**Background**

Survey, rescue and farm crews need to carry loads to places that a vehicle can't reach. They want a heavy-lift quadcopter with 15-inch propellers, flown by live video. It is supplied complete except for battery packs, handset and goggles. Crews repair it themselves, far from a workshop.

**Goals**

- Carry a 7.5 kg payload, in bags and cases of varying shape held by straps.
- Give 75 N of thrust a rotor at 8,500 rpm, and at least 1.8 times the take-off weight in all.
- Weigh no more than 2.8 kg bare.
- Fit a case 600 x 600 x 80 mm inside, with propellers and video antenna off.
- Let the pilot set the camera from level to 35° up.
- Let a crew change an arm, motor or propeller with hand tools and no soldering.
- Present no open gaps at the front corners where twigs and strap ends catch.

**Constraints**

- Power: two 8S lithium packs (29.6 V nominal), 4.3 kg together, with XT90 plugs. Side by side they cover up to 190 x 140 mm.
- Spares must interchange: motor face with four M4 on a 30 mm circle, M6 propeller shaft, boards on a 30.5 mm square, 19 mm camera, SMA video antenna.
- Outdoor use in dry weather, in air up to 40 °C.
- 1,000 aircraft a year.
- Cost of parts and assembly: €700 or less.
- The maker is a mid-sized drone builder with machining, sheet-metal and electronics assembly. Its regular suppliers cover composites, casting, forging, moulding, extrusion, printing, laminates, springs, coating and catalogue parts.

# The design

**What each rotor has to lift**

Payload 7.5 kg, packs 4.3 kg and an airframe budget of 2.1 kg make 13.9 kg, or 136 N. Each rotor hovers on 34 N. Four times 75 N is 300 N, 2.2 times the weight. The arms are sized for 75 N at the rotor, and the hub for the payload at full thrust.

**Fixed arms in a 600 mm case**

Folding arms would pack smaller, but each puts a hinge and latch where bending is highest. I set the motors on a 647 mm diagonal, 457.5 mm apart side to side. Propeller tips then clear by 76 mm, and the aircraft measures 457.5 + 55 = 513 mm over the motors, so fixed arms fit. A 740 mm diagonal would also fit, at 578 mm, but its arms would bend 1.7 times as far.

**A hub that lets go of one arm**

A one-piece frame needs a blank of about 510 mm square. In 10 mm aluminium that is 7.3 kg of plate for half a kilogram of arms, and one crash scraps it all. Separate arms lie between a 4 mm plate below and a 3 mm plate above, each held by two M4 screws at 58 and 80 mm from the centre. The arms stop at 26 mm. A root key fills the middle and takes the four board-stack screws, so an arm comes out without opening the electronics.

**Aluminium where it bends, laminate elsewhere**

Tube arms are stiffer for their weight, but each needs clamps at the root and a mount at the motor. Flat arms 20 mm wide and 10 mm thick need neither. Carbon plate would give about 107 g an arm. It costs several times as much as aluminium plate and wears cutters, and the €700 aim counts against it. A solid 7075-T6 arm weighs about 190 g; pockets from below bring it to about 120 g, only 13 g more than carbon.

At the first triangular pocket, 160 mm out, the moment is 75 x 163.5 = 12,300 N mm. With a second moment of area of 810 mm⁴ the nominal stress is about 90 MPa, against a yield of 503.

Against yield, stiffness governs; fatigue at the pocket corners and screw holes is still to be worked out. With an average of 1,000 mm⁴ over the 243.5 mm beyond the outer screw, the rotor rises about 5 mm at full thrust and tilts 1.8°. I accept that to keep the arms light.

The hub plates are laser-cut 6061-T6, and the seats for the stack screws are milled into the bottom one. Deck, camera cheeks and root key are phenolic laminate, half the weight of aluminium at equal thickness, and it neither conducts nor screens the antennas.

**Packs above, payload below**

A load of unknown shape can't share the top with four propellers. It hangs on straps through the bottom plate's windows. The packs lie on a deck 281 x 207 mm, slotted for straps. A pair covering 190 x 140 mm keeps its corners 17 mm outside the propeller circles.

The bay between the plates is 22 mm high. The camera sets this: a 19 x 10 mm body needs 21.5 mm to tilt. Four 25 mm posts on the arms and eight 22 mm standoffs carry the deck. Moulded TPU fairings cover part of the gap at the front posts and cap the deck's front corners. Two printed TPU guards fill it beside the camera, each with a hole for the key that frees the tilt.

**2 N m without gears**

The propeller needs about 1.8 N m at 8,500 rpm, to be tested. Torque follows thrust, so hover takes 1.8 x 34 / 71 = 0.86 N m. A small geared motor would add gears and grease at every rotor. An outrunner of 380 rpm/V gives 0.025 N m an ampere: 1.0 N m lasting at 40 A and 2.0 N m at 80 A. A 47 x 15 mm wound stator is bought; base, cap, flux ring and shaft are turned around it.

Two 696 bearings sit against steps in the base. Thrust pulls the shaft up, through an M3 screw and washer, into the lower inner ring: 75 N on 5 mm² is 15 MPa. An O-ring under the shaft's collar pushes the same way and preloads both bearings. Torque goes from the cap to the propeller through a serrated seat, not through the shaft.

**Three blades, two moulds**

Two blades of this chord would give about two thirds of the thrust, some 47 N. I use three, with a pitch near 8 inches. At 2,000 propellers of each hand a year, moulds pay, and glass-filled nylon costs far less than laid-up carbon.

**Cooling the bridges**

One four-in-one speed controller sits in the middle, clear of the arms. Its 24 MOSFETs give off an estimated 24 W in a loaded hover. Two finned extrusions sit on them through soft pads. I estimate 1.9 K/W for board and sinks, so 45 K of rise and 85 °C on a 40 °C day.

**Leads that unplug**

Three wires run along each arm to a keyed plug pair, then through a snap-open duct to the motor. The plugs need 6 mm to part and have 9 mm. Four 10 AWG leads run from the XT90 plugs in the deck's tail to the speed controller, two down through notches in the middle plate and two past its edge.

**Assembly and field repair**

Key and arms go on the bottom plate. The middle plate, with its clinched nuts, standoffs and radio units, closes the sandwich, and its screws enter from below. Posts, motors, phase plugs, ducts, boards, camera and tail mount follow, then the fairings and nose guards, the deck with its plugs, and the propellers.

To change an arm, the crew removes the motor, two M4 screws and the post's lower screw, cuts a tie and peels the phase socket off its tape. Twelve screws free the deck, and four plug screws free it from the battery leads.

**Check against the brief**

- Payload 7.5 kg: crews may hang it from only one of the bottom plate's rims. At full thrust that would put about 250 MPa in a 3 mm plate, against a yield near 276. The plate is therefore 4 mm thick: 250 x (3/4)² = 141 MPa, or about 71 in each of two rims that share the load. The heads of the stack screws sink 1 mm into it, as the screws would otherwise barely reach through their locknuts. Fatigue at the window corners needs a sum, and flight is to be tested.
- 75 N at 8,500 rpm: missed on paper, to be tested. My estimate is 71 N, about 5% short. The blades need more chord or pitch, which costs current and takes at least 1.8 x 75 / 71 = 1.9 N m of the motor's 2.0. That margin rests on an estimate, so the motor must be tested with them.
- Thrust of 1.8 times the weight: 2.0 on that estimate with 2.5 kg bare, to be tested.
- Bare mass: budget 2.1 kg. A piece-by-piece sum with leads comes nearer 2.5 kg. Both are under 2.8 kg, but the legs and other changes below must fit in the 0.3 kg left; to be weighed.
- Case: met, 513 x 513 x 68.5 mm in 600 x 600 x 80.
- Camera tilt: met, from below level to 40° up, where 35° is asked.
- Repairs without soldering: met. Four M4 screws and a plug free a motor, one M6 locknut a propeller; the arm is told above.
- Front corners: missed in part. Fairing sides that stopped 13 mm above the arm would leave a slot 50 mm long inboard of the post, so they reach down to 4 mm, just clear of the wires. That leaves openings of 4 mm along the arm, 13 mm at the inner end, where the wires enter, and up to 16 mm outboard of the post, for the plug. The fairings must still close round the leads and plug with an edge that folds up, so that the phase socket still peels off. At the nose, the deck's horns would hook a twig, so the guards fill the bay behind them. The lens stays exposed, 6 mm ahead of the guards.
- Packs and spare-part interfaces: met, with 17 mm from packs to propeller circles, two XT90 plugs, M4 on 30 mm, M6 shafts, 30.5 mm boards, a 19 mm camera and an SMA jack.
- Outdoor use in dry air up to 40 °C: to be tested, measuring bridges, motors and plugs under load.
- 1,000 a year: not shown. Machine time for 4,000 arms and 4,000 motors is to be worked out.
- €700: not costed; parts and assembly must be priced before release. Aluminium arms, laser-cut plates and moulded propellers serve it.

Weak spots:

- Each arm with its motor rings near 33 Hz (15 N/mm, 0.35 kg), which the rotors cross at about 2,000 rpm. Idle speed must be set above that, and a run-up tested.
- Full thrust draws about 230 A. That is 115 A through each 90 A plug, so it is for seconds only. Nothing enforces that yet: the flight controller needs a time limit, set by a heating test of the plugs.
- There is no fuse, and pulling the plugs is the only isolation. Each pack's plus lead needs one that carries full thrust alone, in case the other pack drops out in flight, but opens on a short. Its rating and place are to be worked out.
- One M3 screw retains each rotor. Its preload and fatigue must be worked out, or the shaft given a second retainer.
- The propeller blades see roughly 85 MPa at the hub at 8,500 rpm, against about 100 for moist material. A thrown blade can injure, so a fatigue sum must set thicker roots. An overspeed test comes before release.
- The motors are open to dust and water. A dust test must settle whether their inlets need mesh.
- There is no landing gear. The aircraft stands on its arm screw heads, so a slung load needs a stand or a careful lift-off. It could tip with propellers turning, so it needs detachable legs, their height and mass to be worked out.

The model that follows doesn't have the new blades, the fairings' folding edge, the fuses or the legs yet. These four hold up its release, as do the idle speed, the time limit on full thrust, and the open sums and tests above.

design.py (build123d, millimetres) builds the pieces and their assembly, and ends with product, the parts list, where each made piece names the folder of its shop programs. Its other words: bodies: what moves as one, the first standing still; joins: how the copies of a body hold; joints: a tree, each at 0 in the pose drawn; holds_by: the pair that keeps a setting, or hand, or load; flexible: thin and springy; cables: drawn only; order: each copy with the way it comes from, and how far; show: about six seconds of the product at work; in_place: wound, tied or threaded where it sits; carries: the load of its use; yearly: how many are made in a year; spec: the ratings, loads, sizes and flows of such a product; drives: what moves each axis; tools: tool points with their payload; balances: it walks, flies, swims or balances. Part 1 of 2:

FILE: design.py
"""15-inch heavy-lift FPV quadcopter. +y is forward, +x is right, z is up."""
import math

from build123d import *


ARM_ALLOY, HUB_ALLOY = "aluminium 7075-T6", "aluminium 6061-T6"
LAMINATE = "phenolic laminate"  # deck, cheeks and key
M2_CLEAR, M25_CLEAR, M3_CLEAR, M4_CLEAR = 2.2, 2.7, 3.2, 4.2
CORNER = 1.6  # least inside radius of a routed plate

# Levels
PLATE, BOTTOM_T, ARM_T, POST_L = 3, 4, 10, 25  # the bottom plate is thicker, as one rim may carry the whole payload
Z_BOTTOM = 4  # the aircraft stands on the heads of its arm screws
Z_ARM = Z_BOTTOM + BOTTOM_T
Z_PAD = Z_ARM + ARM_T
Z_BAY = Z_PAD + PLATE
Z_DECK = Z_PAD + POST_L
BAY = Z_DECK - Z_BAY

# Rotors: name, bearing of the arm, hand (1 is anticlockwise from above), bearing of a blade
DIAGONAL = 647
MOTOR_R = DIAGONAL / 2
ROTORS = [("front right", 45, -1, -151.5), ("front left", 135, 1, -150.5), ("rear left", 225, -1, -142), ("rear right", 315, 1, -160)]

# Arm, measured along it from the centre of the hub
ARM_W, PAD_W, ARM_TIP = 20, 33, 356
PAD_FLARE, PAD_START, PAD_END = 294, 311, 336
ROOT_NOSE, ROOT_W, ROOT_TAPER = 26, 14, 46
ARM_BOLTS = (58, 80)
STACK = 30.5  # standard board pattern, M3
STACK_R = STACK / math.sqrt(2)
STACK_SEAT_D, STACK_SINK = 6.2, 1  # the stack screws' heads sink into the bottom plate, to reach through their locknuts
POST_R = 141
MOTOR_PCD, SHAFT_RELIEF = 30, 11  # standard motor face, four M4
KEY_D, KEY_BORE, KEY_PLAY = 68, 32, 0.15
ARM_SKIN, ARM_WALL, ARM_RIB, POCKET_CORNER = 1.2, 2.5, 1.5, 3.2  # pockets in the underside
TRUSS_START, TRUSS_PITCH, TRUSS_BAYS = 160, 20.5, 7
ARM_SLOTS, PAD_SLOT = [(40, 23, 9), (113, 44, 7)], (53, 29, 13)  # middle, length, width; length, breadth, width

# Posts and standoffs
POST_D, POST_THREAD, POST_CHAMFER, M3_CORE = 5, 8, 0.3, 2.5
NOSE_POST, SIDE_POST, TAIL_POST = (17.5, 135), (40, 70), (16, -135)
END_POSTS = [(side * x, y) for x, y in (NOSE_POST, TAIL_POST) for side in (1, -1)]
SIDE_POSTS = [(side * SIDE_POST[0], end * SIDE_POST[1]) for end in (1, -1) for side in (1, -1)]
STANDOFFS = END_POSTS + SIDE_POSTS
FLUSH_HEAD_D = 6.72  # ISO 10642 M3, flush under the packs

# Plates: right halves as (x, y, corner radius)
WING = [(90, 103.5, 4), (103.5, 103.5, 4), (103.5, 90, 4), (70.5, 33, 6)]
DECK_NOSE = [(7, 130, 8), (22.5, 145.5, 3.5), (22.5, 111, 3), (56, 82, 3)]
DECK_TAIL = [(58, -85, 3), (41, -120, 5), (41, -133, 4), (18, -141, 5), (8, -136, 6)]
NOSE_WINDOW = [(31, 75, 4), (50, 81, 2), (31, 98, CORNER)]
TAIL_WINDOW = [(32.5, -76, 4), (53, -87, 2), (40, -113, 2), (32.5, -113, 2)]
VENT_WINDOW = [(12, -62, 2), (21, -62, 2), (21, -103, 2), (15, -103, 2), (12, -94, 4)]
WING_WINDOW = [(92, 87, CORNER), (69, 47, CORNER), (61, 56, CORNER)]
STACK_WINDOW_X, STACK_WINDOW = 25, (9, 38)
SLOT_W, STRAP_L, STRAP_PITCH, STRAP_X, SHORT_STRAP_X = 4, 22, 33, 62, 46
DECK_SLOTS = [((26, 58), (26, 100)), ((34, 62), (56, 45)), ((13, 49), (40, 29))]
TIE_HOLES = [(9, 57), (33, 45)]
LOBE = [(53, 71.5, 6), (71.5, 53, 6), (47, 28, 10)]
MIDDLE_NOSE = [(7, 136, 6), (23, 143, 4), (23, 90, 12), (42, 78, 8)]
LEAD_NOTCH = [(23, -112, 2), (10, -112, 4), (10, -129.5, 4), (23, -129.5, 2)]  # the battery leads drop through it
MIDDLE_TAIL = [(42, -78, 8), (23, -88, 12), *LEAD_NOTCH, (23, -141, 5)]
HUB_WINDOW, HUB_BORE_D = [(12, 0, 3), (41, -29, 3), (41, 29, 3)], 14  # air for the stack, and a way for the payload's straps
MIDDLE_WINDOWS = [[(32, 46, 3), (35, 74, 4), (17, 85, 12), (17, 107, 3)], [(32, -46, 3), (35, -72, 4), (10, -72, 2), (10, -108, 3)]]
NUT_M3, NUT_M4 = (4.2, 6.3, 1.5), (5.4, 7.9, 2)  # self-clinching nuts: shank, body, height
NUT_SHANK = 0.9

# Camera and its cheeks
CAMERA_W, CAMERA_DEPTH, LENS_D, LENS_L = 19, 10, 12, 13  # standard 19 mm micro camera
CAMERA_Y, CAMERA_TILT, CAMERA_DOWN, CAMERA_UP = 128, 10, -28, 40
CHEEK_Y, CHEEK_BACK, CHEEK_FRONT, CHEEK_PINCH = 117, 11, 17, 0.08  # taller than the bay by the pinch, so the deck clamps them
TAB_L, TAB_PLAY, TAB_RELIEF, TAB_LEAD, SLOT_RELIEF = 10, 0.1, 2.4, 1, 2.8
CHEEK_X, WAVE_T = (CAMERA_W + PLATE) / 2, 0.5
NOSE_GUARD = [(13.2, 136, 1), (22.4, 145.2, 3.5), (22.4, 112, 2), (13.2, 112, 1),
              (13.2, 124.8), (15.4, 124.8), (15.4, 131.2), (13.2, 131.2)]  # the notch passes the camera's screw head
KEY_HOLE_D = 4

# Motor, measured up from the arm
BELL_D, RING_BORE, RING_Z, CAP_Z, RIM_TOP, SEAT_Z = 55, 51.4, 5.5, 24, 25.5, 29
SPIGOT_Z, SPIGOT_BORE, CAP_HUB_D, SEAT_D, CONE_TOP, CONE_FOOT = 21, 49, 12, 20, 28.4, 26
SPOKES, WINDOW_R, WINDOW_W, WINDOW_CORNER = 5, (11, 23.8), (8, 28), 3
SERRATIONS, SERRATION_DEPTH, RELIEF_W, RELIEF_DEPTH = 12, 0.3, 3, 0.5
BASE_D, BASE_T, SCALLOP_D, SCALLOP_R = 42, 4.2, 19, 21.5
SHOULDER_D, TUBE_D, TUBE_TOP, STEP_BORE = 22, 19, 19, 13
SHAFT_D, BEARING_D, BEARING_W, BEARING_Z = 6, 15, 5, (1, 13.5)  # 696 bearings
COLLAR_D, THREAD_Z, SHAFT_TOP, FOOT_THREAD = 8.5, 39, 50.5, 7
CORD_D, CORD_GAP = 1.5, 1.15  # the O-ring under the collar presses the shaft up, the way of the thrust
SHAFT_FOOT, COLLAR_Z = BEARING_Z[0], BEARING_Z[1] + BEARING_W + CORD_GAP  # the washer on the foot bears straight on the lower bearing
PRESS, RING_PRESS, SEAT_PRESS, SLIP, BOND = 0.02, 0.08, 0.015, 0.01, 0.04  # on the diameter
STATOR_D, STATOR_H, STATOR_Z, TEETH = 47, 15, 6.5, 12
YOKE_D, TOOTH_W, SHOE_T, SLOT_GAP = 25, 3.4, 1.7, 2.4
COIL_R, COIL_W, COIL_HEAD = (13, 21), (6.2, 10.2), 1.8
POLES, MAGNET_T, MAGNET_ARC, MAGNET_Z = 14, 1.8, 21, 7
CROWN_Z, CROWN_NOTCH = 19.5, 9.45  # teeth on the spigot that space the magnets
RETAINER_D, RETAINER_T = 9, 0.8  # DIN 9021 M3 washer

# Propeller. Rows: radius, y of the leading and trailing edges, their heights, thickness
PROP_D, HUB_D, HUB_H, HUB_BORE, HUB_WAIST, HUB_ROUND, BLADES = 381, 22, 12, 6.1, 1, 2, 3
HUB_HOLE_D, HUB_HOLE_R, HUB_HOLE_DEPTH, HUB_HOLES, DRAFT = 3.8, 7, 9.5, 6, 0.6
BLADE = [(6, 7.5, -7, 9.5, 6.5, 5.5), (20, 11.5, -10.5, 12.8, 4.2, 4.7), (42, 13.5, -14.5, 17, 1.8, 4.3), (75, 16, -14, 18.5, 5.2, 3.7),
         (115, 16.5, -10.5, 17.3, 9.6, 2.8), (155, 12.5, -6.5, 14.6, 11, 1.9), (194, 4, -6.7, 12.8, 11.5, 1.2)]
FOIL = [(0, 0), (0.04, 0.46), (0.13, 0.83), (0.3, 1), (0.55, 0.82), (0.8, 0.42), (1, 0)]  # share of the chord, share of the thickness
EDGE_T, CAMBER = 0.8, 0.035
WASHER_T = 1.6

# Fittings on the arms
DUCT_W, DUCT_H, DUCT_WALL, DUCT_SLIT, DUCT_START, DUCT_L = 12, 6, 0.8, 0.6, 190, 104
PHASE_D, PHASE_START, PHASE_L, PHASE_CAP, PHASE_CAP_L, PHASE_STEP = 3, 153, 14, (18, 7), 8, 0.3
PHASE_PITCH, PHASE_PIN, PHASE_REACH, PHASE_SHROUD, PHASE_KEY = 5.5, 3.5, 6, 0.7, 1.5  # MR60 contacts in a keyed shroud
TIE_R, TIE_W, TIE_T = 110, 2.5, 1
FAIRING_NOSE, FAIRING_TAIL, FAIRING_W, FAIRING_CORNER, FAIRING_BROW = 27, -61, 20, 2.6, (7, 4)  # about the post
FAIRING_EDGE = [(FAIRING_NOSE, 16.5), (3, 4), (-56, 4), (-57, 13), (FAIRING_TAIL, 13)]
FAIRING_WALL, FAIRING_PLAY, FAIRING_BORE, FAIRING_DRAFT, SLEEVE_D = 1.6, 0.25, 4.9, 1, 8  # the bore grips the post
PEG_AT, PEG_D, PEG_H = (-26.5, 5.1), 3, 2.5  # in the tips of the wing's two windows

# Tail mount, about the middle of the tail standoffs
MOUNT_W, MOUNT_FRONT, MOUNT_BACK, MOUNT_WALL, MOUNT_ROOF, MOUNT_LIP, SLEEVE_H = 25, -7, -27, 2.5, 5.5, 3, 19.5
ROOF_FOOT, ROOF_L, ROOF_SLOPE, PRINT_PLAY = 10, 19, 36, 0.3
JACK_BORE, JACK_SCREWS, JACK_PILOT, JACK_FLANGE = 5, 12.2, 1.7, 1.6  # standard two-hole SMA flange
SMA_D, SMA_PITCH, SMA_TOP, SMA_NUT_Z = 6.35, 0.706, 10, 4  # 1/4-36 UNS
STEM_D, STEM_Z, ANTENNA_CAP_D, ANTENNA_CAP_Z, ANTENNA_L = 3, 22, 11.5, 141, 154
DIPOLE_L, DIPOLE_AT, DIPOLE_HUB, DIPOLE_SLIT = 120, (-19, 3.6), 4, 1.4

# Electrics
PLUG_AT, PLUG, PLUG_KEY, PLUG_SCREWS, PLUG_PINS = (20.3, -124), (20.8, 10), 2.6, 28, 10.9  # XT90 panel plug; minus is at the bevelled end, +x
PLUG_PROUD, PLUG_BELOW, PLUG_FLANGE, PLUG_WALL, PLUG_PLAY, CUP_L = 5, 9, 3, 1, 0.15, 6
ESC, ESC_Y, ESC_CORNER, FC, FC_CORNER, BOARD_T, BOARD_HOLE = (72, 109), 7.5, 3, (48, 48), 4, 1.6, 4
GROMMET_D, SHORT_LIP, TALL_LIP = 6, 1.8, 2.8  # as squeezed by the stack's nuts, tall lips together
GROMMET_H = SHORT_LIP + BOARD_T + TALL_LIP
Z_STACK = Z_BAY + NUT_M3[2]
Z_ESC = Z_STACK + SHORT_LIP
Z_FC = Z_STACK + GROMMET_H + TALL_LIP
CHANNEL_Y, BRIDGE_PITCH, FET_X, FET_H, MOTOR_PAD_X, MOTOR_PAD_HOLE = 21.5, 12, 26.6, 0.95, 33.3, 2.4  # three bridges to a channel
BATTERY_PAD, BATTERY_HOLE, LINK_X, LINK_AT, TAIL_SOCKET_X = (8, -33.7), 5, -5, (0, 36), 5
GAP_PAD = (36, 6, 0.8)  # over the six MOSFETs of a channel, squeezed from 1
SINK_L, SINK_H, SINK_BAR, SINK_FOOT, SINK_PITCH, SINK_NOTCH = 92, 14.5, 4.5, 6, 2 * CHANNEL_Y, 15
FINS, FIN_T, FIN_PITCH, FIN_START, FIN_ROOT, FIN_BASE = 6, 1, 3.2, 1.8, 5.5, 1.2
VTX_Y, VTX_W, VTX_BASE, VTX_H = -92, 38, 7, 13
RX_Y, RX = -122, (11, 18, 5)
POWER_D = 5  # 10 AWG

UP = (Align.CENTER, Align.CENTER, Align.MIN)
DOWN = (Align.CENTER, Align.CENTER, Align.MAX)


def rounded(points):
    """A polygon with rounded corners; a third number at a point is the radius there."""
    face = Face(Wire.make_polygon([p[:2] for p in points]))
    for x, y, r in (p for p in points if len(p) > 2 and p[2]):
        face = face.fillet_2d(r, [min(face.vertices(), key=lambda v: math.hypot(v.X - x, v.Y - y))])
    return face if face.normal_at().Z > 0 else -face


def flip(points, x=1, y=1):
    return [(p[0] * x, p[1] * y, *p[2:]) for p in points]


def both_sides(half):
    return half + flip(half, x=-1)[::-1]


def both_ends(front):
    return front + flip(front, y=-1)[::-1]


def diagonals(radius):
    return PolarLocations(radius, 4, start_angle=45)


def root_outline(play=0):
    return [(ROOT_NOSE - play, ROOT_W / 2 + play, 4), (ROOT_TAPER, ARM_W / 2 + play, 0 if play else 20)]


def tab_slots(reliefs):
    """Slots for the tabs of the camera cheeks; a router needs reliefs to leave their ends flat."""
    with BuildSketch(mode=Mode.PRIVATE) as slots:
        with Locations((CHEEK_X, CHEEK_Y), (-CHEEK_X, CHEEK_Y)):
            Rectangle(PLATE + TAB_PLAY, TAB_L + TAB_PLAY)
            if reliefs:
                with GridLocations(0, TAB_L + TAB_PLAY - SLOT_RELIEF, 1, 2):
                    SlotCenterToCenter(PLATE + TAB_PLAY, SLOT_RELIEF)
    return slots.sketch


def plug_outline(grow=0):
    """The keyed section of an XT90's shell."""
    x, y, key, corner = PLUG[0] / 2 + grow, PLUG[1] / 2 + grow, PLUG_KEY + 0.6 * grow, CORNER + grow
    return rounded(both_ends([(-x, y, corner), (x - key, y, corner), (x, y - key, corner)]))


def arm_pockets():
    """Slots where the arm bends most, then triangles between slanted ribs, which keep it stiff in twist."""
    half = ARM_W / 2 - ARM_WALL
    slant = math.atan2(2 * half, TRUSS_PITCH)
    base, tip = TRUSS_PITCH - ARM_RIB / 2 / math.sin(slant), half - ARM_RIB / 2 / math.cos(slant)
    triangle = [(-base, -half, POCKET_CORNER), (base, -half, POCKET_CORNER), (0, tip, POCKET_CORNER)]
    with BuildSketch(mode=Mode.PRIVATE) as pockets:
        for r, length, width in ARM_SLOTS:
            with Locations((r, 0)):
                SlotOverall(length, width)
        for k in range(TRUSS_BAYS):
            with Locations((TRUSS_START + k * TRUSS_PITCH, 0)):
                add(rounded(flip(triangle, y=(-1) ** k)))
        with Locations((MOTOR_R, 0)):
            SlotOverall(PAD_SLOT[0], PAD_SLOT[2])
            SlotOverall(PAD_SLOT[1], PAD_SLOT[2], rotation=90)
    return pockets.sketch


# ---------------------------------------------------------------- frame

def make_arm():
    side = root_outline() + [(PAD_FLARE, ARM_W / 2, 40), (PAD_START, PAD_W / 2, 15), (PAD_END, PAD_W / 2, 22)]
    with BuildPart() as arm:
        with BuildSketch():
            add(rounded(side + [(ARM_TIP + 1, 0, 2)] + flip(side, y=-1)[::-1]))
        extrude(amount=ARM_T)
        extrude(arm_pockets(), amount=ARM_T - ARM_SKIN, mode=Mode.SUBTRACT)
        with Locations((POST_R, 0)):
            Hole(M3_CLEAR / 2)
        with Locations(*[(r, 0) for r in ARM_BOLTS]):
            Hole(M4_CLEAR / 2)
        with Locations((MOTOR_R, 0)):
            Hole(SHAFT_RELIEF / 2)
            with diagonals(MOTOR_PCD / 2):
                Hole(M4_CLEAR / 2)
    return arm.part


def make_root_key():
    """Four notches set the arms square to each other. It takes the stack screws, so an arm comes out alone."""
    with BuildPart() as key:
        with BuildSketch() as plan:
            Circle(KEY_D / 2)
            with diagonals(0):
                add(rounded(both_ends(root_outline(KEY_PLAY))), mode=Mode.SUBTRACT)
            fillet([v for v in plan.vertices() if math.hypot(v.X, v.Y) > KEY_D / 2 - 0.1], 2)
        extrude(amount=ARM_T)
        Hole(KEY_BORE / 2)
        with diagonals(STACK_R):
            Hole(M3_CLEAR / 2)
    return key.part


def make_bottom_plate():
    with BuildPart() as plate:
        with BuildSketch():
            add(rounded(both_sides(both_ends([(y, x, r) for x, y, r in LOBE[2:]] + LOBE))))
            with PolarLocations(0, 4):
                add(rounded(HUB_WINDOW), mode=Mode.SUBTRACT)
            Circle(HUB_BORE_D / 2, mode=Mode.SUBTRACT)
        extrude(amount=BOTTOM_T)
        with diagonals(STACK_R):
            Hole(M3_CLEAR / 2)
            Cylinder(STACK_SEAT_D / 2, STACK_SINK, align=UP, mode=Mode.SUBTRACT)
        for r in ARM_BOLTS:
            with diagonals(r):
                Hole(M4_CLEAR / 2)
    return plate.part


def make_middle_plate():
    with BuildPart() as plate:
        with BuildSketch():
            add(rounded(both_sides(MIDDLE_NOSE + both_ends(LOBE) + MIDDLE_TAIL)))
            with PolarLocations(0, 4):
                add(rounded(HUB_WINDOW), mode=Mode.SUBTRACT)
            Circle(HUB_BORE_D / 2, mode=Mode.SUBTRACT)
            for window in MIDDLE_WINDOWS:
                add(rounded(both_sides(window)), mode=Mode.SUBTRACT)
            add(tab_slots(reliefs=False), mode=Mode.SUBTRACT)
        extrude(amount=PLATE)
        with diagonals(STACK_R):
            Hole(NUT_M3[0] / 2)
        for r in ARM_BOLTS:
            with diagonals(r):
                Hole(NUT_M4[0] / 2)
        with Locations(*STANDOFFS):
            Hole(M3_CLEAR / 2)
        with Locations((0, VTX_Y)), diagonals(STACK_R):
            Hole(M3_CLEAR / 2)
    return plate.part


def make_deck():
    quarters = [(1, 1), (-1, 1), (-1, -1), (1, -1)]
    with BuildPart() as deck:
        with BuildSketch():
            add(rounded(both_sides(DECK_NOSE + both_ends(WING) + DECK_TAIL)))
        extrude(amount=PLATE)
        with BuildSketch():  # windows
            for side in (1, -1):
                for window in (NOSE_WINDOW, TAIL_WINDOW, VENT_WINDOW):
                    add(rounded(flip(window, x=side)))
            for x, y in quarters:
                add(rounded(flip(WING_WINDOW, x, y)))
                add(rounded(flip([(b, a, r) for a, b, r in WING_WINDOW], x, y)))
            with GridLocations(2 * STACK_WINDOW_X, 0, 2, 1):
                RectangleRounded(*STACK_WINDOW, 2)
            with Locations(PLUG_AT, *flip([PLUG_AT], x=-1)):
                add(plug_outline(PLUG_PLAY))  # both the same way round
            add(tab_slots(reliefs=True))
        extrude(amount=PLATE, mode=Mode.SUBTRACT)
        with BuildSketch():  # slots for battery straps
            with GridLocations(STRAP_X, STRAP_PITCH, 3, 3):
                SlotOverall(STRAP_L, SLOT_W, rotation=90)
            with GridLocations(2 * SHORT_STRAP_X, 0, 2, 1):
                SlotOverall(STRAP_L, SLOT_W, rotation=90)
            for x, y in quarters:
                for start, end in (map(Vector, flip(slot, x, y)) for slot in DECK_SLOTS):
                    SlotCenterPoint((start + end) / 2, end, SLOT_W)
        extrude(amount=PLATE, mode=Mode.SUBTRACT)
        with Locations(*END_POSTS, *[p for x, y in quarters for p in flip(TIE_HOLES, x, y)]):
            Hole(M3_CLEAR / 2)
        with Locations(*[(x, y, PLATE) for x, y in SIDE_POSTS]):
            CounterSinkHole(M3_CLEAR / 2, FLUSH_HEAD_D / 2, counter_sink_angle=90)
        with diagonals(POST_R):
            Hole(M3_CLEAR / 2)
        with Locations(PLUG_AT, *flip([PLUG_AT], x=-1)), GridLocations(PLUG_SCREWS, 0, 2, 1):
            Hole(M25_CLEAR / 2)
    return deck.part


def make_camera_cheek():
    """Lies flat: x is forward and y is up, about the middle of its tabs."""
    half = (BAY + CHEEK_PINCH) / 2
    with BuildPart() as cheek:
        with BuildSketch():
            add(rounded(both_ends([(-CHEEK_BACK, half, 2), (CHEEK_FRONT, half, 6)])))
            RectangleRounded(TAB_L, BAY + 2 * PLATE - 0.4, TAB_LEAD)
            with GridLocations(TAB_L + TAB_RELIEF, 2 * half, 2, 2):
                Circle(TAB_RELIEF / 2, mode=Mode.SUBTRACT)
        extrude(amount=PLATE)
        with Locations((CAMERA_Y - CHEEK_Y, 0)):
            Hole(M2_CLEAR / 2)
    return cheek.part


def pillar(length):
    with BuildPart() as post:
        Cylinder(POST_D / 2, length, align=UP)
        chamfer(post.edges().filter_by(GeomType.CIRCLE), POST_CHAMFER)
        Hole(M3_CORE / 2)
        with Locations((0, 0, 0), (0, 0, length)):
            Cylinder(3 / 2, 2 * POST_THREAD, mode=Mode.SUBTRACT)  # M3
    return post.part


def make_post():
    return pillar(POST_L)


def make_standoff():
    return pillar(BAY)


def make_wire_duct():
    """Stock mini trunking, its whole floor on the arm. The lid springs open at the slit, so a motor comes off with its leads and plug."""
    with BuildPart() as duct:
        with BuildSketch(Plane.YZ), Locations((0, DUCT_H / 2)):
            Rectangle(DUCT_W, DUCT_H)
            Rectangle(DUCT_W - 2 * DUCT_WALL, DUCT_H - 2 * DUCT_WALL, mode=Mode.SUBTRACT)
            with Locations((DUCT_W / 2, DUCT_H / 2 - DUCT_WALL)):
                Rectangle(DUCT_W, DUCT_SLIT, align=(Align.CENTER, Align.MAX), mode=Mode.SUBTRACT)
        extrude(amount=DUCT_L)
    return duct.part


def fairing_block(inset):
    """The fairing's skin, or with an inset its hollow, before the lower edge is cut; the notch takes the tip of the deck's wing."""
    tip, top = WING[1][0] * math.sqrt(2) - POST_R + FAIRING_PLAY + inset * math.sqrt(2), POST_L + PLATE - inset
    with BuildPart(mode=Mode.PRIVATE) as block:
        with BuildSketch():
            with Locations(((FAIRING_NOSE + FAIRING_TAIL) / 2, 0)):
                RectangleRounded(FAIRING_NOSE - FAIRING_TAIL - 2 * inset, FAIRING_W - 2 * inset, FAIRING_CORNER - inset)
        extrude(amount=top, taper=FAIRING_DRAFT)
        with BuildSketch(Plane.XZ):
            nose, run, drop = FAIRING_NOSE - inset / 4, *FAIRING_BROW
            Polygon((nose - run, top), (nose, top - drop), (nose, top), align=None)
        extrude(amount=FAIRING_W, both=True, mode=Mode.SUBTRACT)
        with BuildSketch(Plane.XY.offset(top - PLATE)):
            Polygon((tip, 0), (tip - FAIRING_W, FAIRING_W), (FAIRING_TAIL, FAIRING_W), (FAIRING_TAIL, -FAIRING_W), (tip - FAIRING_W, -FAIRING_W), align=None)
        extrude(amount=PLATE, mode=Mode.SUBTRACT)
    return block.part


def make_wing_fairing():
    """Is pushed over a front post, between the arm and the deck; two pegs in the wing keep it in line."""
    lean = POST_L * math.tan(math.radians(DRAFT))
    with BuildPart() as fairing:
        add(fairing_block(0))
        add(fairing_block(FAIRING_WALL), mode=Mode.SUBTRACT)  # open below
        with BuildSketch(Plane.XZ):
            Polygon((FAIRING_TAIL, 0), (FAIRING_NOSE, 0), *FAIRING_EDGE, align=None)
        extrude(amount=FAIRING_W, both=True, mode=Mode.SUBTRACT)
        Cone(SLEEVE_D / 2, SLEEVE_D / 2 + lean, POST_L, align=UP)
        Hole(FAIRING_BORE / 2)
        with Locations((PEG_AT[0], 0, POST_L)), GridLocations(0, 2 * PEG_AT[1], 1, 2):
            Cone(PEG_D / 2, PEG_D / 2 - 0.3, PEG_H, align=UP)
    return fairing.part


def make_nose_guard():
    """Fills the bay beside the camera, round a nose standoff; z = 0 is the middle of the bay, so one shape serves both sides."""
    with BuildPart() as guard:
        with BuildSketch():
            add(rounded(NOSE_GUARD))
        extrude(amount=BAY / 2, both=True)
        with Locations(NOSE_POST):
            Hole(FAIRING_BORE / 2)
        with Locations((NOSE_POST[0], CAMERA_Y, 0)):  # a way for the key to the camera's screw
            Cylinder(KEY_HOLE_D / 2, 20, rotation=(0, 90, 0), mode=Mode.SUBTRACT)
    return guard.part


def roof_plane():
    """The middle of the tail mount's roof; z runs along the video antenna."""
    return Plane(Pos(0, MOUNT_BACK, ROOF_FOOT) * Rot(ROOF_SLOPE, 0, 0) * Pos(0, ROOF_L / 2, 0))


def make_tail_mount():
    slope = math.radians(ROOF_SLOPE)
    ridge = (MOUNT_BACK + ROOF_L * math.cos(slope), ROOF_FOOT + ROOF_L * math.sin(slope))
    inner = (MOUNT_BACK + MOUNT_WALL, ROOF_FOOT + MOUNT_WALL * math.tan(slope) - MOUNT_ROOF / math.cos(slope))
    wall_x = MOUNT_W / 2
    with BuildPart() as mount:
        with BuildSketch(Plane.YZ):
            add(rounded([(MOUNT_FRONT, 0), (MOUNT_FRONT, ridge[1]), (*ridge, 2), (MOUNT_BACK, ROOF_FOOT, 1.5), (MOUNT_BACK, 0, 1.5)]))
        extrude(amount=wall_x, both=True)
        with BuildSketch(Plane.YZ):  # open below and toward the bay
            Polygon((MOUNT_FRONT, 0), (MOUNT_FRONT, inner[1] + (MOUNT_FRONT - inner[0]) * math.tan(slope)), inner,
                    (inner[0], MOUNT_LIP), (MOUNT_BACK, MOUNT_LIP), (MOUNT_BACK, 0), align=None)
        extrude(amount=wall_x - MOUNT_WALL, both=True, mode=Mode.SUBTRACT)
        with GridLocations(2 * TAIL_POST[0], 0, 2, 1):
            Cylinder(SLEEVE_D / 2, SLEEVE_H, align=UP)
        with BuildSketch():  # webs, shut in between the plates as nylon doesn't grip like TPU
            Polygon((wall_x - MOUNT_WALL, MOUNT_FRONT), (wall_x, MOUNT_FRONT - 2), (TAIL_POST[0] + 1, -2), (TAIL_POST[0] - 3, 0), align=None)
            mirror(about=Plane.YZ)
        extrude(amount=BAY)
        with GridLocations(2 * TAIL_POST[0], 0, 2, 1):
            Hole((POST_D + PRINT_PLAY) / 2)
        with BuildSketch(Plane.YZ):  # keyholes for the dipole
            with Locations(DIPOLE_AT):
                Circle((DIPOLE_HUB + PRINT_PLAY) / 2)
                Rectangle(DIPOLE_SLIT, DIPOLE_AT[1], align=(Align.CENTER, Align.MAX))
        extrude(amount=wall_x, both=True, mode=Mode.SUBTRACT)
        with BuildSketch(roof_plane()):
            Circle(JACK_BORE / 2)
            with GridLocations(JACK_SCREWS, 0, 2, 1):
                Circle(JACK_PILOT / 2)
        extrude(amount=-MOUNT_ROOF - 0.1, mode=Mode.SUBTRACT)
    return mount.part


# ---------------------------------------------------------------- motor and propeller

def turned(points):
    """Half a section as (diameter, z), ready to revolve."""
    with BuildSketch(Plane.XZ, mode=Mode.PRIVATE) as section:
        Polygon(*[(d / 2, z) for d, z in points], align=None)
    return section.sketch


def make_motor_base():
    low, high, tube, seat = BEARING_Z[0] + BEARING_W, BEARING_Z[1], TUBE_D - BOND, BEARING_D - SEAT_PRESS
    with BuildPart() as base:
        revolve(turned([(seat + 0.8, 0), (BASE_D, 0), (BASE_D, BASE_T), (SHOULDER_D, BASE_T), (SHOULDER_D, STATOR_Z), (tube, STATOR_Z),
                        (tube, TUBE_TOP - 0.4), (tube - 0.8, TUBE_TOP), (seat + 0.8, TUBE_TOP), (seat, TUBE_TOP - 0.4), (seat, high),
                        (STEP_BORE, high), (STEP_BORE, low), (seat, low), (seat, 0.4)]), Axis.Z)
        with PolarLocations(SCALLOP_R, 4):  # air inlets; the leads leave through one
            Hole(SCALLOP_D / 2)
        with diagonals(MOTOR_PCD / 2):
            Hole(4 / 2)  # M4
    return base.part


def make_bell_cap():
    spigot = RING_BORE + RING_PRESS
    with BuildPart() as cap:
        revolve(turned([(SHAFT_D + 0.6, SPIGOT_Z), (CAP_HUB_D, SPIGOT_Z), (CAP_HUB_D, CAP_Z), (SPIGOT_BORE, CAP_Z), (SPIGOT_BORE, CROWN_Z),
                        (spigot - 0.6, CROWN_Z), (spigot, CROWN_Z + 0.3), (spigot, CAP_Z), (BELL_D, CAP_Z),
                        (BELL_D, RIM_TOP), (BELL_D - 1, CONE_FOOT), (SPIGOT_BORE, CONE_FOOT), (SEAT_D + 1.2, CONE_TOP), (SEAT_D, SEAT_Z),
                        (SHAFT_D, SEAT_Z), (SHAFT_D, SPIGOT_Z + 0.3)]), Axis.Z)
        with BuildSketch(Plane.XY.offset(CROWN_Z)):  # a notch for each magnet
            with PolarLocations(RING_BORE / 2, POLES, start_angle=MAGNET_ARC / 2):
                Rectangle(4 * MAGNET_T, CROWN_NOTCH)
        extrude(amount=SPIGOT_Z - CROWN_Z, mode=Mode.SUBTRACT)
        with BuildSketch(Plane.XY.offset(CAP_Z)):
            with PolarLocations(0, SPOKES):
                add(cap_window())
        extrude(amount=SEAT_Z - CAP_Z, mode=Mode.SUBTRACT)
        with BuildSketch(Plane.XY.offset(SEAT_Z)):  # the propeller bears only where its hub is solid
            Circle(HUB_HOLE_R + RELIEF_W / 2)
            Circle(HUB_HOLE_R - RELIEF_W / 2, mode=Mode.SUBTRACT)
        extrude(amount=-RELIEF_DEPTH, mode=Mode.SUBTRACT)
        for k in range(SERRATIONS // 2):  # serrations that drive the propeller
            with BuildSketch(Plane.YZ.rotated((0, 0, k * 360 / SERRATIONS))):
                Polygon((0, SEAT_Z - SERRATION_DEPTH), (SERRATION_DEPTH, SEAT_Z), (-SERRATION_DEPTH, SEAT_Z), align=None)
            extrude(amount=SEAT_D / 2 + 1, both=True, mode=Mode.SUBTRACT)
    return cap.part


def cap_window():
    with BuildSketch(mode=Mode.PRIVATE) as window:
        Polygon((WINDOW_R[0], -WINDOW_W[0] / 2), (BELL_D / 2, -WINDOW_W[1] / 2), (BELL_D / 2, WINDOW_W[1] / 2), (WINDOW_R[0], WINDOW_W[0] / 2), align=None)
        Circle(WINDOW_R[1], mode=Mode.INTERSECT)
        fillet(window.vertices(), WINDOW_CORNER)
    return window.sketch


def make_flux_ring():
    with BuildPart() as ring:
        revolve(turned([(RING_BORE, RING_Z), (BELL_D - 0.6, RING_Z), (BELL_D, RING_Z + 0.3), (BELL_D, CAP_Z), (RING_BORE + 0.6, CAP_Z), (RING_BORE, CAP_Z - 0.3)]), Axis.Z)
    return ring.part


def make_motor_shaft():
    """One ground journal slides through both bearings: no press force passes their balls, and the O-ring can preload them."""
    journal, seat = SHAFT_D - SLIP, SHAFT_D + PRESS
    with BuildPart() as shaft:
        revolve(turned([(3, SHAFT_FOOT), (journal - 0.6, SHAFT_FOOT), (journal, SHAFT_FOOT + 0.3), (journal, COLLAR_Z), (COLLAR_D, COLLAR_Z), (COLLAR_D, SPIGOT_Z),
                        (seat, SPIGOT_Z), (seat, SEAT_Z - 0.5), (SHAFT_D, SEAT_Z), (SHAFT_D, SHAFT_TOP - 0.7), (SHAFT_D - 1.4, SHAFT_TOP), (0, SHAFT_TOP),
                        (0, SHAFT_FOOT + FOOT_THREAD + 2.5), (M3_CORE, SHAFT_FOOT + FOOT_THREAD + 1.75), (M3_CORE, SHAFT_FOOT + FOOT_THREAD),
                        (3, SHAFT_FOOT + FOOT_THREAD)]), Axis.Z)  # M6 above, M3 below
    return shaft.part


def make_stator():
    with BuildPart() as core:
        with BuildSketch(Plane.XY.offset(STATOR_Z)):
            Circle(STATOR_D / 2)
            Circle(STATOR_D / 2 - SHOE_T, mode=Mode.SUBTRACT)
            with PolarLocations(STATOR_D / 2, TEETH, start_angle=180 / TEETH):
                Rectangle(4 * SHOE_T, SLOT_GAP, mode=Mode.SUBTRACT)
            with PolarLocations(0, TEETH):
                Rectangle(STATOR_D / 2 - SHOE_T / 2, TOOTH_W, align=(Align.MIN, Align.CENTER))
            Circle(YOKE_D / 2)
            Circle(TUBE_D / 2, mode=Mode.SUBTRACT)
        extrude(amount=STATOR_H)
    return core.part


def make_winding():
    with BuildPart() as coil:
        for r, width in zip(COIL_R, COIL_W):
            with BuildSketch(Plane.YZ.offset(r)), Locations((0, STATOR_Z + STATOR_H / 2)):
                RectangleRounded(width, STATOR_H + 2 * COIL_HEAD, 2.6)
        loft()
        with Locations((0, 0, STATOR_Z + STATOR_H / 2)):
            Box(STATOR_D, TOOTH_W, STATOR_H, mode=Mode.SUBTRACT)
    with BuildPart() as winding:
        with PolarLocations(0, TEETH):
            add(coil.part)
        inside, low = 2 * COIL_R[0] + 1, STATOR_Z - COIL_HEAD + 0.4
        revolve(turned([(inside, low), (inside + 2, low), (inside + 2, low + 1), (inside, low + 1)]), Axis.Z)  # links from coil to coil
    return winding.part


def make_magnet():
    with BuildPart() as magnet:
        back = RING_BORE - BOND
        revolve(turned([(back - 2 * MAGNET_T, MAGNET_Z), (back, MAGNET_Z), (back, SPIGOT_Z), (back - 2 * MAGNET_T, SPIGOT_Z)]), Axis.Z, MAGNET_ARC)
    return magnet.part


def blade_line(row, hand, side, shares=FOIL):
    """A spline from the leading to the trailing edge: side 1 is the back, -1 the face, 0 the mean line."""
    x, lead_y, trail_y, lead_z, trail_z, thick = row
    rise = lambda s, t: 4 * CAMBER * (lead_y - trail_y) * s * (1 - s) + side * (EDGE_T + (thick - EDGE_T) * t) / 2
    points = [Vector(x, hand * (lead_y + (trail_y - lead_y) * s), lead_z + (trail_z - lead_z) * s + rise(s, t)) for s, t in shares]
    return Edge.make_spline(points, parameters=[s for s, _ in shares])


def blade_section(row, hand):
    back, face = blade_line(row, hand, 1), blade_line(row, hand, -1)
    return Face(Wire([back, Edge.make_line(back @ 1, face @ 1), face, Edge.make_line(face @ 0, back @ 0)]))


def propeller(hand):
    lean = 2 * math.tan(math.radians(DRAFT))
    with BuildPart() as blade:
        loft([blade_section(row, hand) for row in BLADE])
        Cylinder(PROP_D / 2, 4 * HUB_H, rotation=(0, 0, 180), mode=Mode.INTERSECT)
    with BuildPart() as prop:
        revolve(turned([(0, 0), (HUB_D - lean * HUB_WAIST, 0), (HUB_D, HUB_WAIST), (HUB_D - lean * (HUB_H - HUB_WAIST), HUB_H), (0, HUB_H)]), Axis.Z)
        fillet(prop.edges().filter_by(GeomType.CIRCLE).sort_by(Axis.Z)[-1], HUB_ROUND)
        with PolarLocations(0, BLADES):
            add(blade.part)
        Cone(HUB_BORE / 2, (HUB_BORE + lean * HUB_H) / 2, HUB_H, align=UP, mode=Mode.SUBTRACT)
        with PolarLocations(HUB_HOLE_R, HUB_HOLES, start_angle=180 / HUB_HOLES):  # cored from below
            Cone(HUB_HOLE_D / 2, (HUB_HOLE_D - lean * HUB_HOLE_DEPTH) / 2, HUB_HOLE_DEPTH, align=UP, mode=Mode.SUBTRACT)
    return prop.part


def make_propeller_ccw():
    return propeller(1)


def make_propeller_cw():
    return propeller(-1)


# ---------------------------------------------------------------- boards

def board(size, corner, middle=0):
    with BuildPart() as bare:
        with BuildSketch(), Locations((0, middle)):
            RectangleRounded(*size, corner)
        extrude(amount=BOARD_T)
        with diagonals(STACK_R):
            Hole(BOARD_HOLE / 2)
    return bare.part


def make_speed_controller():
    with BuildPart() as bare:
        add(board(ESC, ESC_CORNER, ESC_Y))
        with GridLocations(2 * MOTOR_PAD_X, 2 * CHANNEL_Y, 2, 2), GridLocations(0, BRIDGE_PITCH, 1, 3):
            Hole(MOTOR_PAD_HOLE / 2)
        with GridLocations(2 * FET_X, SINK_PITCH, 2, 3):
            Hole(M25_CLEAR / 2)
        with Locations(BATTERY_PAD, *flip([BATTERY_PAD], x=-1)):
            Hole(BATTERY_HOLE / 2)
    return bare.part


def make_flight_controller():
    return board(FC, FC_CORNER)


def sink_profile():
    """A bar over the MOSFETs, and fins that stand outboard of it, clear above the phase leads."""
    corner = (Align.MIN, Align.MIN)
    with BuildSketch(mode=Mode.PRIVATE) as profile:
        Rectangle(SINK_FOOT, SINK_BAR, align=(Align.CENTER, Align.MIN))
        with Locations((FIN_START, 0)):
            Rectangle(SINK_FOOT / 2 - FIN_START, FIN_ROOT, align=corner)
        with Locations((FIN_START, FIN_ROOT)):
            Rectangle((FINS - 1) * FIN_PITCH + FIN_T, FIN_BASE, align=corner)
            with GridLocations(FIN_PITCH, 0, FINS, 1, align=corner):
                Rectangle(FIN_T, SINK_H - FIN_ROOT, align=corner)
    return profile.sketch


def make_heat_sink():
    """Covers the twelve MOSFETs of one side. Three feet, screwed to the board, set the squeeze of the pads."""
    with BuildPart() as sink:
        with BuildSketch(Plane.YZ):
            add(sink_profile())
        extrude(amount=SINK_L / 2, both=True)
        with GridLocations(SINK_PITCH, 0, 2, 1):
            Box(SINK_PITCH - SINK_FOOT, SINK_FOOT, FET_H + GAP_PAD[2], align=UP, mode=Mode.SUBTRACT)
        with Locations((0, 0, SINK_BAR)):  # a way to the flight controller's side sockets
            Box(SINK_NOTCH, SINK_L, SINK_H, align=UP, mode=Mode.SUBTRACT)
        with GridLocations(SINK_PITCH, 0, 3, 1):
            Hole(2.5 / 2)  # M2.5
    return sink.part


# ---------------------------------------------------------------- bought parts

def ring(bore, outside, height):
    with BuildPart() as part:
        Cylinder(outside / 2, height, align=UP)
        Hole(bore / 2)
    return part.part


def screw(d, length, head_d, head_h, key, button=False):
    crown = [(head_d, 0.15 * head_h), (0.9 * head_d, 0.45 * head_h), (0.7 * head_d, 0.8 * head_h), (0.45 * head_d, head_h)] if button else [(head_d, 0.9 * head_h), (0.9 * head_d, head_h)]
    with BuildPart() as part:
        revolve(turned([(0, -length), (0.77 * d, -length), (d, 0.12 * d - length), (d, 0), (head_d, 0), *crown, (0, head_h)]), Axis.Z)
        with BuildSketch(Plane.XY.offset(head_h)):
            RegularPolygon(key / 2, 6, major_radius=False)
        extrude(amount=-0.55 * head_h, mode=Mode.SUBTRACT)
    return part.part


def make_flush_screw():
    with BuildPart() as part:
        revolve(turned([(0, -8), (2.3, -8), (3, -7.65), (3, (3 - FLUSH_HEAD_D) / 2), (FLUSH_HEAD_D, 0), (0, 0)]), Axis.Z)
        with BuildSketch():
            RegularPolygon(1, 6, major_radius=False)
        extrude(amount=-1.1, mode=Mode.SUBTRACT)
    return part.part


def locknut(d, flats, hexagon, height):
    with BuildPart() as nut:
        with BuildSketch():
            RegularPolygon(flats / 2, 6, major_radius=False)
        extrude(amount=hexagon)
        with Locations((0, 0, hexagon)):
            Cone(0.47 * flats, 0.4 * flats, height - hexagon, align=UP)
        Hole(d / 2)
    return nut.part


def press_nut(d, shank, body, height):
    with BuildPart() as nut:
        revolve(turned([(d, -NUT_SHANK), (shank, -NUT_SHANK), (shank, 0), (body, 0), (body, height), (d, height)]), Axis.Z)
    return nut.part


def make_jack_screw():
    with BuildPart() as part:
        revolve(turned([(0, -6.5), (0.4, -6.5), (2.2, -4.74), (2.2, 0), (4.2, 0), (4.2, 1.06), (2.8, 1.83), (0, 1.83)]), Axis.Z)
    return part.part


def make_o_ring():
    with BuildPart() as part:
        Torus((SHAFT_D + CORD_D) / 2, CORD_D / 2)
    return part.part


def make_grommet():
    waist = (SHORT_LIP, SHORT_LIP + BOARD_T)
    with BuildPart() as grommet:
        revolve(turned([(3, 0), (GROMMET_D, 0), (GROMMET_D, waist[0]), (BOARD_HOLE, waist[0]), (BOARD_HOLE, waist[1]), (GROMMET_D, waist[1]),
                        (GROMMET_D, GROMMET_H), (3, GROMMET_H)]), Axis.Z)
    return grommet.part


def make_gap_pad():
    with BuildPart() as pad:
        Box(*GAP_PAD, align=UP)
    return pad.part


def make_camera():
    with BuildPart() as camera:
        Box(CAMERA_W, CAMERA_DEPTH, CAMERA_W)
        fillet(camera.edges().filter_by(Axis.Y), 2)
        with BuildSketch(Plane.XZ.offset(-CAMERA_DEPTH / 2)):
            Circle(LENS_D / 2)
        extrude(amount=-LENS_L)
        chamfer(camera.edges().sort_by(Axis.Y)[-1], 1)
        with GridLocations(CAMERA_W, 0, 2, 1):
            Cylinder(2 / 2, 8, rotation=(0, 90, 0), mode=Mode.SUBTRACT)  # M2
    return camera.part


def make_video_transmitter():
    with BuildPart() as unit:
        with BuildSketch():
            RectangleRounded(VTX_W, VTX_W, 3)
        extrude(amount=VTX_BASE)
        with Locations((0, 0, VTX_BASE)), GridLocations(3.8, 0, 9, 1):
            Box(1.4, VTX_W - 4, VTX_H - VTX_BASE, align=UP)
        with diagonals(STACK_R):
            Cylinder(3 / 2, VTX_BASE - 1, align=UP, mode=Mode.SUBTRACT)  # M3
    return unit.part


def make_receiver():
    with BuildPart() as unit:
        Box(*RX, align=UP)
        fillet(unit.edges().filter_by(Axis.Y).group_by(Axis.Z)[-1], 1.5)
    return unit.part


def make_battery_plug():
    with BuildPart() as plug:
        with BuildSketch(Plane.XY.offset(-PLUG_BELOW)):
            add(plug_outline())
        extrude(amount=PLUG_BELOW + PLUG_PROUD)
        with BuildSketch():
            SlotOverall(PLUG_SCREWS + 6, PLUG[1] + 1)
        extrude(amount=-PLUG_FLANGE)
        with BuildSketch(Plane.XY.offset(PLUG_PROUD)):
            add(plug_outline(-PLUG_WALL))
        extrude(amount=-11, mode=Mode.SUBTRACT)
        with GridLocations(PLUG_PINS, 0, 2, 1):
            Hole(4.5 / 2)
        with GridLocations(PLUG_SCREWS, 0, 2, 1):
            Hole(2.5 / 2)  # M2.5
    return plug.part


def make_battery_contact():
    with BuildPart() as pin:
        revolve(turned([(0, -PLUG_BELOW - CUP_L), (5.5, -PLUG_BELOW - CUP_L), (5.5, -PLUG_BELOW), (4.5, -PLUG_BELOW), (4.5, PLUG_PROUD - 2),
                        (3, PLUG_PROUD - 1), (0, PLUG_PROUD - 1)]), Axis.Z)
    return pin.part


def phase_nose():
    """The part of the socket that enters the plug's shroud and takes its pins: two bevelled corners let it in one way only."""
    x, y = (size / 2 - PHASE_STEP - PHASE_SHROUD for size in PHASE_CAP)
    with BuildSketch(Plane.YZ, mode=Mode.PRIVATE) as nose, Locations((0, PHASE_CAP[1] / 2)):
        add(rounded(both_sides([(x, -y, 0.5), (x, y - PHASE_KEY), (x - PHASE_KEY, y)])))
        with GridLocations(PHASE_PITCH, 0, 3, 1):
            Circle(PHASE_PIN / 2, mode=Mode.SUBTRACT)
    return nose.sketch


def phase_half(way):
    """The shell of half a three-pole plug pair, from the seam at x = 0 to the cap over its solder cups."""
    with BuildPart(mode=Mode.PRIVATE) as half:
        with BuildSketch(Plane.YZ), Locations((0, PHASE_CAP[1] / 2)):
            RectangleRounded(*(size - 2 * PHASE_STEP for size in PHASE_CAP), 1.5)
        extrude(amount=way * PHASE_L)
        with BuildSketch(Plane.YZ.offset(way * PHASE_L)), Locations((0, PHASE_CAP[1] / 2)):
            RectangleRounded(*PHASE_CAP, 1.5 + PHASE_STEP)
        extrude(amount=-way * PHASE_CAP_L)
        with BuildSketch(Plane.YZ.offset(way * PHASE_L)), Locations((0, PHASE_CAP[1] / 2)), GridLocations(PHASE_PITCH, 0, 3, 1):
            Circle(PHASE_PIN / 2)  # mouths for the leads
        extrude(amount=-way * 1.5, mode=Mode.SUBTRACT)
    return half.part


def make_phase_plug():
    with BuildPart() as plug:
        add(phase_half(1))
        extrude(phase_nose(), amount=PHASE_REACH, mode=Mode.SUBTRACT)
    return plug.part


def make_phase_socket():
    with BuildPart() as socket:
        add(phase_half(-1))
        extrude(phase_nose(), amount=PHASE_REACH)
    return socket.part


def make_cable_tie():
    """Round the arm and three leads; z = 0 is the arm's underside."""
    inside = both_sides([(ARM_W / 2, 0), (ARM_W / 2, ARM_T), (1.7 * PHASE_D, ARM_T + PHASE_D + 0.2)])
    with BuildPart() as tie:
        with BuildSketch(Plane.YZ):
            Polygon(*inside, align=None)
            offset(amount=TIE_T)
            Polygon(*inside, align=None, mode=Mode.SUBTRACT)
            with Locations((-ARM_W / 2 + 2, 0)):
                Rectangle(4, 4, align=(Align.CENTER, Align.MAX))  # head
        extrude(amount=TIE_W / 2, both=True)
    return tie.part


def make_antenna_jack():
    with BuildPart() as jack:
        with BuildSketch():
            SlotCenterToCenter(JACK_SCREWS, 7)
        extrude(amount=JACK_FLANGE)
        Cylinder(SMA_D / 2, SMA_TOP, align=UP)
        Cylinder(4.5 / 2, MOUNT_ROOF + 1, align=DOWN)
        with GridLocations(JACK_SCREWS, 0, 2, 1):
            Hole(2.6 / 2)
    return jack.part


def make_antenna_plug():
    with BuildPart() as plug:
        with BuildSketch(Plane.XY.offset(SMA_NUT_Z)):
            RegularPolygon(4, 6, major_radius=False)
        extrude(amount=8)
        with Locations((0, 0, SMA_TOP)):
            Cylinder(2.8, STEM_Z - SMA_TOP, align=UP)
        Cylinder(SMA_D / 2, SMA_TOP, align=UP, mode=Mode.SUBTRACT)
    return plug.part


def make_antenna_stem():
    with BuildPart() as stem:
        with Locations((0, 0, STEM_Z)):
            Cylinder(STEM_D / 2, ANTENNA_CAP_Z - STEM_Z, align=UP)
    return stem.part


def make_antenna_cap():
    with BuildPart() as cap:
        with Locations((0, 0, ANTENNA_CAP_Z)):
            Cylinder(ANTENNA_CAP_D / 2, ANTENNA_L - ANTENNA_CAP_Z, align=UP)
        fillet(cap.edges().filter_by(GeomType.CIRCLE), 3)
    return cap.part


def make_dipole():
    half = [(DIPOLE_HUB, MOUNT_W / 2 + 1), (1.4, MOUNT_W / 2 + 2), (1.4, DIPOLE_L / 2 - 9), (2.4, DIPOLE_L / 2 - 9), (2.4, DIPOLE_L / 2), (0, DIPOLE_L / 2)]
    with BuildPart() as dipole:
        revolve(turned(both_ends(half)), Axis.Z)
    return dipole.part

# ---------------------------------------------------------------- places

FLIP = Rot(180, 0, 0)
ARMS = [Rot(0, 0, bearing) for _, bearing, _, _ in ROTORS]
MOTORS = [arm * Pos(MOTOR_R, 0, Z_PAD) for arm in ARMS]
BELLS = [Pos(motor.position) * Rot(0, 0, rotor[3]) for motor, rotor in zip(MOTORS, ROTORS)]
PLUGS = [Pos(side * PLUG_AT[0], PLUG_AT[1], Z_DECK) for side in (1, -1)]
SINKS = [Rot(0, 0, turn) * Pos(0, FET_X, Z_ESC + BOARD_T) for turn in (-90, 90)]
TAIL = Pos(0, TAIL_POST[1], Z_BAY)
ROOF = TAIL * roof_plane().location
CAMERA = Pos(0, CAMERA_Y, Z_BAY + BAY / 2) * Rot(CAMERA_TILT, 0, 0)

if __name__ == "__main__":
    arm, post, standoff, cheek, duct, fairing = make_arm(), make_post(), make_standoff(), make_camera_cheek(), make_wire_duct(), make_wing_fairing()
    base, stator, winding, cap, flux_ring = make_motor_base(), make_stator(), make_winding(), make_bell_cap(), make_flux_ring()
    shaft, magnet, o_ring, prop_ccw, prop_cw = make_motor_shaft(), make_magnet(), make_o_ring(), make_propeller_ccw(), make_propeller_cw()
    inner, outer = ring(SHAFT_D, 8.9, BEARING_W), ring(9.4, BEARING_D, BEARING_W)
    retainer, washer, wave = ring(M3_CLEAR, RETAINER_D, RETAINER_T), ring(6.4, 12, WASHER_T), ring(M2_CLEAR, 5, WAVE_T)
    m3x6, m3x8, m3x16, m3x35 = (screw(3, length, 5.7, 1.65, 2, button=True) for length in (6, 8, 16, 35))
    m4x14, m4x20, m2x6, m25x6 = screw(4, 14, 7.6, 2.2, 2.5, button=True), screw(4, 20, 7, 4, 3), screw(2, 6, 3.8, 2, 1.5), screw(2.5, 6, 4.7, 1.4, 1.5, button=True)
    nut_m3, nut_m4, lock_m3, lock_m6 = press_nut(3, *NUT_M3), press_nut(4, *NUT_M4), locknut(3, 5.5, 2.4, 4), locknut(6, 10, 5.2, 7)
    grommet, plug, contact, jack_screw = make_grommet(), make_battery_plug(), make_battery_contact(), make_jack_screw()
    phase_plug, phase_socket, tie, gap_pad, sink = make_phase_plug(), make_phase_socket(), make_cable_tie(), make_gap_pad(), make_heat_sink()
    flush_screw, guard = make_flush_screw(), make_nose_guard()
    assembly = Compound(children=[
        Pos(0, 0, Z_BOTTOM) * make_bottom_plate(),  # Bottom plate-1
        Pos(0, 0, Z_ARM) * make_root_key(),  # Root key-1
        *[a * Pos(0, 0, Z_ARM) * arm for a in ARMS],  # Arm
        Pos(0, 0, Z_PAD) * make_middle_plate(),  # Middle plate-1
        Pos(0, 0, Z_DECK) * make_deck(),  # Deck-1
        *[a * Pos(STACK_R, 0, Z_BAY) * nut_m3 for a in ARMS],  # Stack press nut
        *[a * Pos(r, 0, Z_BAY) * nut_m4 for a in ARMS for r in ARM_BOLTS],  # Arm press nut
        *[a * Pos(r, 0, Z_BOTTOM) * FLIP * m4x20 for a in ARMS for r in ARM_BOLTS],  # Arm screw with thread lock
        *[a * Pos(STACK_R, 0, Z_BOTTOM + STACK_SINK) * FLIP * m3x35 for a in ARMS],  # Stack screw with thread lock
        *[a * Pos(POST_R, 0, Z_PAD) * post for a in ARMS],  # Post
        *[a * Pos(POST_R, 0, Z_ARM) * FLIP * m3x16 for a in ARMS],  # Post screw with thread lock
        *[Pos(x, y, Z_BAY) * standoff for x, y in STANDOFFS],  # Standoff
        *[Pos(x, y, Z_PAD) * FLIP * m3x8 for x, y in STANDOFFS],  # Plate screw with thread lock
        *[Pos(0, VTX_Y, Z_PAD) * a * Pos(STACK_R, 0, 0) * FLIP * m3x8 for a in ARMS],  # Plate screw with thread lock
        *[Pos(x, y, Z_DECK + PLATE) * m3x8 for x, y in END_POSTS],  # Plate screw with thread lock
        *[a * Pos(POST_R, 0, Z_DECK + PLATE) * m3x8 for a in ARMS],  # Plate screw with thread lock
        *[Pos(x, y, Z_DECK + PLATE) * flush_screw for x, y in SIDE_POSTS],  # Countersunk deck screw with thread lock
        *[a * Pos(POST_R, 0, Z_PAD) * fairing for a in ARMS[:2]],  # Wing fairing
        *[Pos(0, 0, Z_BAY + BAY / 2) * Rot(0, turn, 0) * guard for turn in (0, 180)],  # Nose guard
        *[a * Pos(DUCT_START, 0, Z_PAD) * duct for a in ARMS],  # Wire duct
        *[a * Pos(PHASE_START + PHASE_L, 0, Z_PAD) * phase_socket for a in ARMS],  # Phase socket
        *[a * Pos(PHASE_START + PHASE_L, 0, Z_PAD) * phase_plug for a in ARMS],  # Phase plug
        *[a * Pos(TIE_R, 0, Z_ARM) * tie for a in ARMS],  # Cable tie
        *[m * base for m in MOTORS],  # Motor base
        *[m * a * Pos(MOTOR_PCD / 2, 0, -ARM_T) * FLIP * m4x14 for m in MOTORS for a in ARMS],  # Motor screw with thread lock
        *[m * stator for m in MOTORS],  # Motor stator
        *[m * winding for m in MOTORS],  # Motor winding
        *[m * Pos(0, 0, z) * outer for m in MOTORS for z in BEARING_Z],  # Bearing outer ring
        *[m * Pos(0, 0, z) * inner for m in MOTORS for z in BEARING_Z],  # Bearing inner ring
        *[b * shaft for b in BELLS],  # Motor shaft
        *[b * cap for b in BELLS],  # Bell cap
        *[b * flux_ring for b in BELLS],  # Rotor flux ring
        *[b * Rot(0, 0, k * 360 / POLES) * magnet for b in BELLS for k in range(POLES)],  # Rotor magnet
        *[b * Pos(0, 0, COLLAR_Z - CORD_GAP / 2) * o_ring for b in BELLS],  # Preload O-ring
        *[b * Pos(0, 0, SHAFT_FOOT - RETAINER_T) * retainer for b in BELLS],  # Retaining washer
        *[b * Pos(0, 0, SHAFT_FOOT - RETAINER_T) * FLIP * m3x6 for b in BELLS],  # Retaining screw with thread lock
        *[b * Pos(0, 0, SEAT_Z) * prop_cw for b in BELLS[0::2]],  # Propeller CW
        *[b * Pos(0, 0, SEAT_Z) * prop_ccw for b in BELLS[1::2]],  # Propeller CCW
        *[b * Pos(0, 0, SEAT_Z + HUB_H) * washer for b in BELLS],  # Hub washer
        *[b * Pos(0, 0, SEAT_Z + HUB_H + WASHER_T) * lock_m6 for b in BELLS],  # Hub locknut
        Pos(0, 0, Z_ESC) * make_speed_controller(),  # Speed controller board-1
        *[s * Pos(end * CHANNEL_Y, 0, FET_H) * gap_pad for s in SINKS for end in (1, -1)],  # Thermal pad
        *[s * sink for s in SINKS],  # Heat sink
        *[s * Pos(k * SINK_PITCH, 0, -BOARD_T) * FLIP * m25x6 for s in SINKS for k in (-1, 0, 1)],  # Sink screw with thread lock
        Pos(0, 0, Z_FC) * make_flight_controller(),  # Flight controller board-1
        *[a * Pos(STACK_R, 0, Z_STACK) * way * grommet for way in (Pos(), Pos(0, 0, 2 * GROMMET_H) * FLIP) for a in ARMS],  # Grommet
        *[a * Pos(STACK_R, 0, Z_STACK + 2 * GROMMET_H) * lock_m3 for a in ARMS],  # Stack locknut
        Pos(0, VTX_Y, Z_BAY) * make_video_transmitter(),  # Video transmitter-1
        Pos(0, RX_Y, Z_BAY) * make_receiver(),  # Receiver-1
        *[Pos(x - PLATE / 2, CHEEK_Y, Z_BAY + BAY / 2) * Plane.YZ.location * cheek for x in (CHEEK_X, -CHEEK_X)],  # Camera cheek
        CAMERA * make_camera(),  # Camera-1
        *[CAMERA * Rot(0, turn, 0) * Pos(0, 0, CAMERA_W / 2 + PLATE) * wave for turn in (90, -90)],  # Camera wave washer
        *[CAMERA * Rot(0, turn, 0) * Pos(0, 0, CAMERA_W / 2 + PLATE + WAVE_T) * m2x6 for turn in (90, -90)],  # Camera screw
        *[p * plug for p in PLUGS],  # Battery plug
        *[p * Pos(side * PLUG_PINS / 2, 0, 0) * contact for p in PLUGS for side in (1, -1)],  # Battery plug contact
        *[p * Pos(side * PLUG_SCREWS / 2, 0, PLATE) * m25x6 for p in PLUGS for side in (1, -1)],  # Plug screw with thread lock
        TAIL * make_tail_mount(),  # Tail mount-1
        TAIL * Pos(0, *DIPOLE_AT) * Rot(0, 90, 0) * make_dipole(),  # Dipole antenna-1
        ROOF * make_antenna_jack(),  # Antenna jack-1
        *[ROOF * Pos(side * JACK_SCREWS / 2, 0, JACK_FLANGE) * jack_screw for side in (1, -1)],  # Jack screw
        ROOF * make_antenna_plug(),  # Antenna plug-1
        ROOF * make_antenna_stem(),  # Antenna stem-1
        ROOF * make_antenna_cap(),  # Antenna cap-1
    ])


# ---------------------------------------------------------------- product

def copies(piece, first, last=None):
    return [f"{piece}-{n}" for n in range(first, (last or first) + 1)]


def share(piece, k, each):
    """The copies of a piece that belong to rotor k (1 to 4)."""
    return copies(piece, each * (k - 1) + 1, each * k)


def propeller_of(k):
    return f"Propeller {'CW' if k % 2 else 'CCW'}-{(k + 1) // 2}"


def at(place, *point):
    return [round(v, 2) for v in (place * Pos(*point)).position]


def put(pieces, way=None, travel=0):
    return {"put": [pieces] if isinstance(pieces, str) else pieces, **({"from": list(way), "travel": travel} if way else {})}


def thread(d, pitch, start, end, male=False):
    return {"male": male, "d": d, "pitch": pitch, "from": list(start), "to": list(end)}


INSULATION = {"black": "#1f1f21", "red": "#d9362b", "grey": "#8a8a8e", "yellow": "#d8b830"}


def lead(d, colour, corners, end_body="frame"):
    """A cable along straight runs, with a bend of 3.2 diameters at each corner."""
    corners = [Vector(*c) for c in corners]
    ways = [(b - a).normalized() for a, b in zip(corners, corners[1:])]
    points = [(corners[0], ways[0])]
    for corner, before, after in zip(corners[1:], ways, ways[1:]):
        half = math.radians(before.get_angle(after)) / 2
        radius, inward = 3.2 * d, (after - before).normalized()
        points += [(corner - before * radius * math.tan(half), before), (corner + inward * radius * (1 / math.cos(half) - 1), (before + after).normalized()),
                   (corner + after * radius * math.tan(half), after)]
    points.append((corners[-1], ways[-1]))
    through = [["frame", [round(v, 2) for v in point], [round(v, 3) for v in way]] for point, way in points]
    through[-1][0] = end_body
    return {"d": d, "finish": f"{INSULATION[colour]} plastic", "through": through}
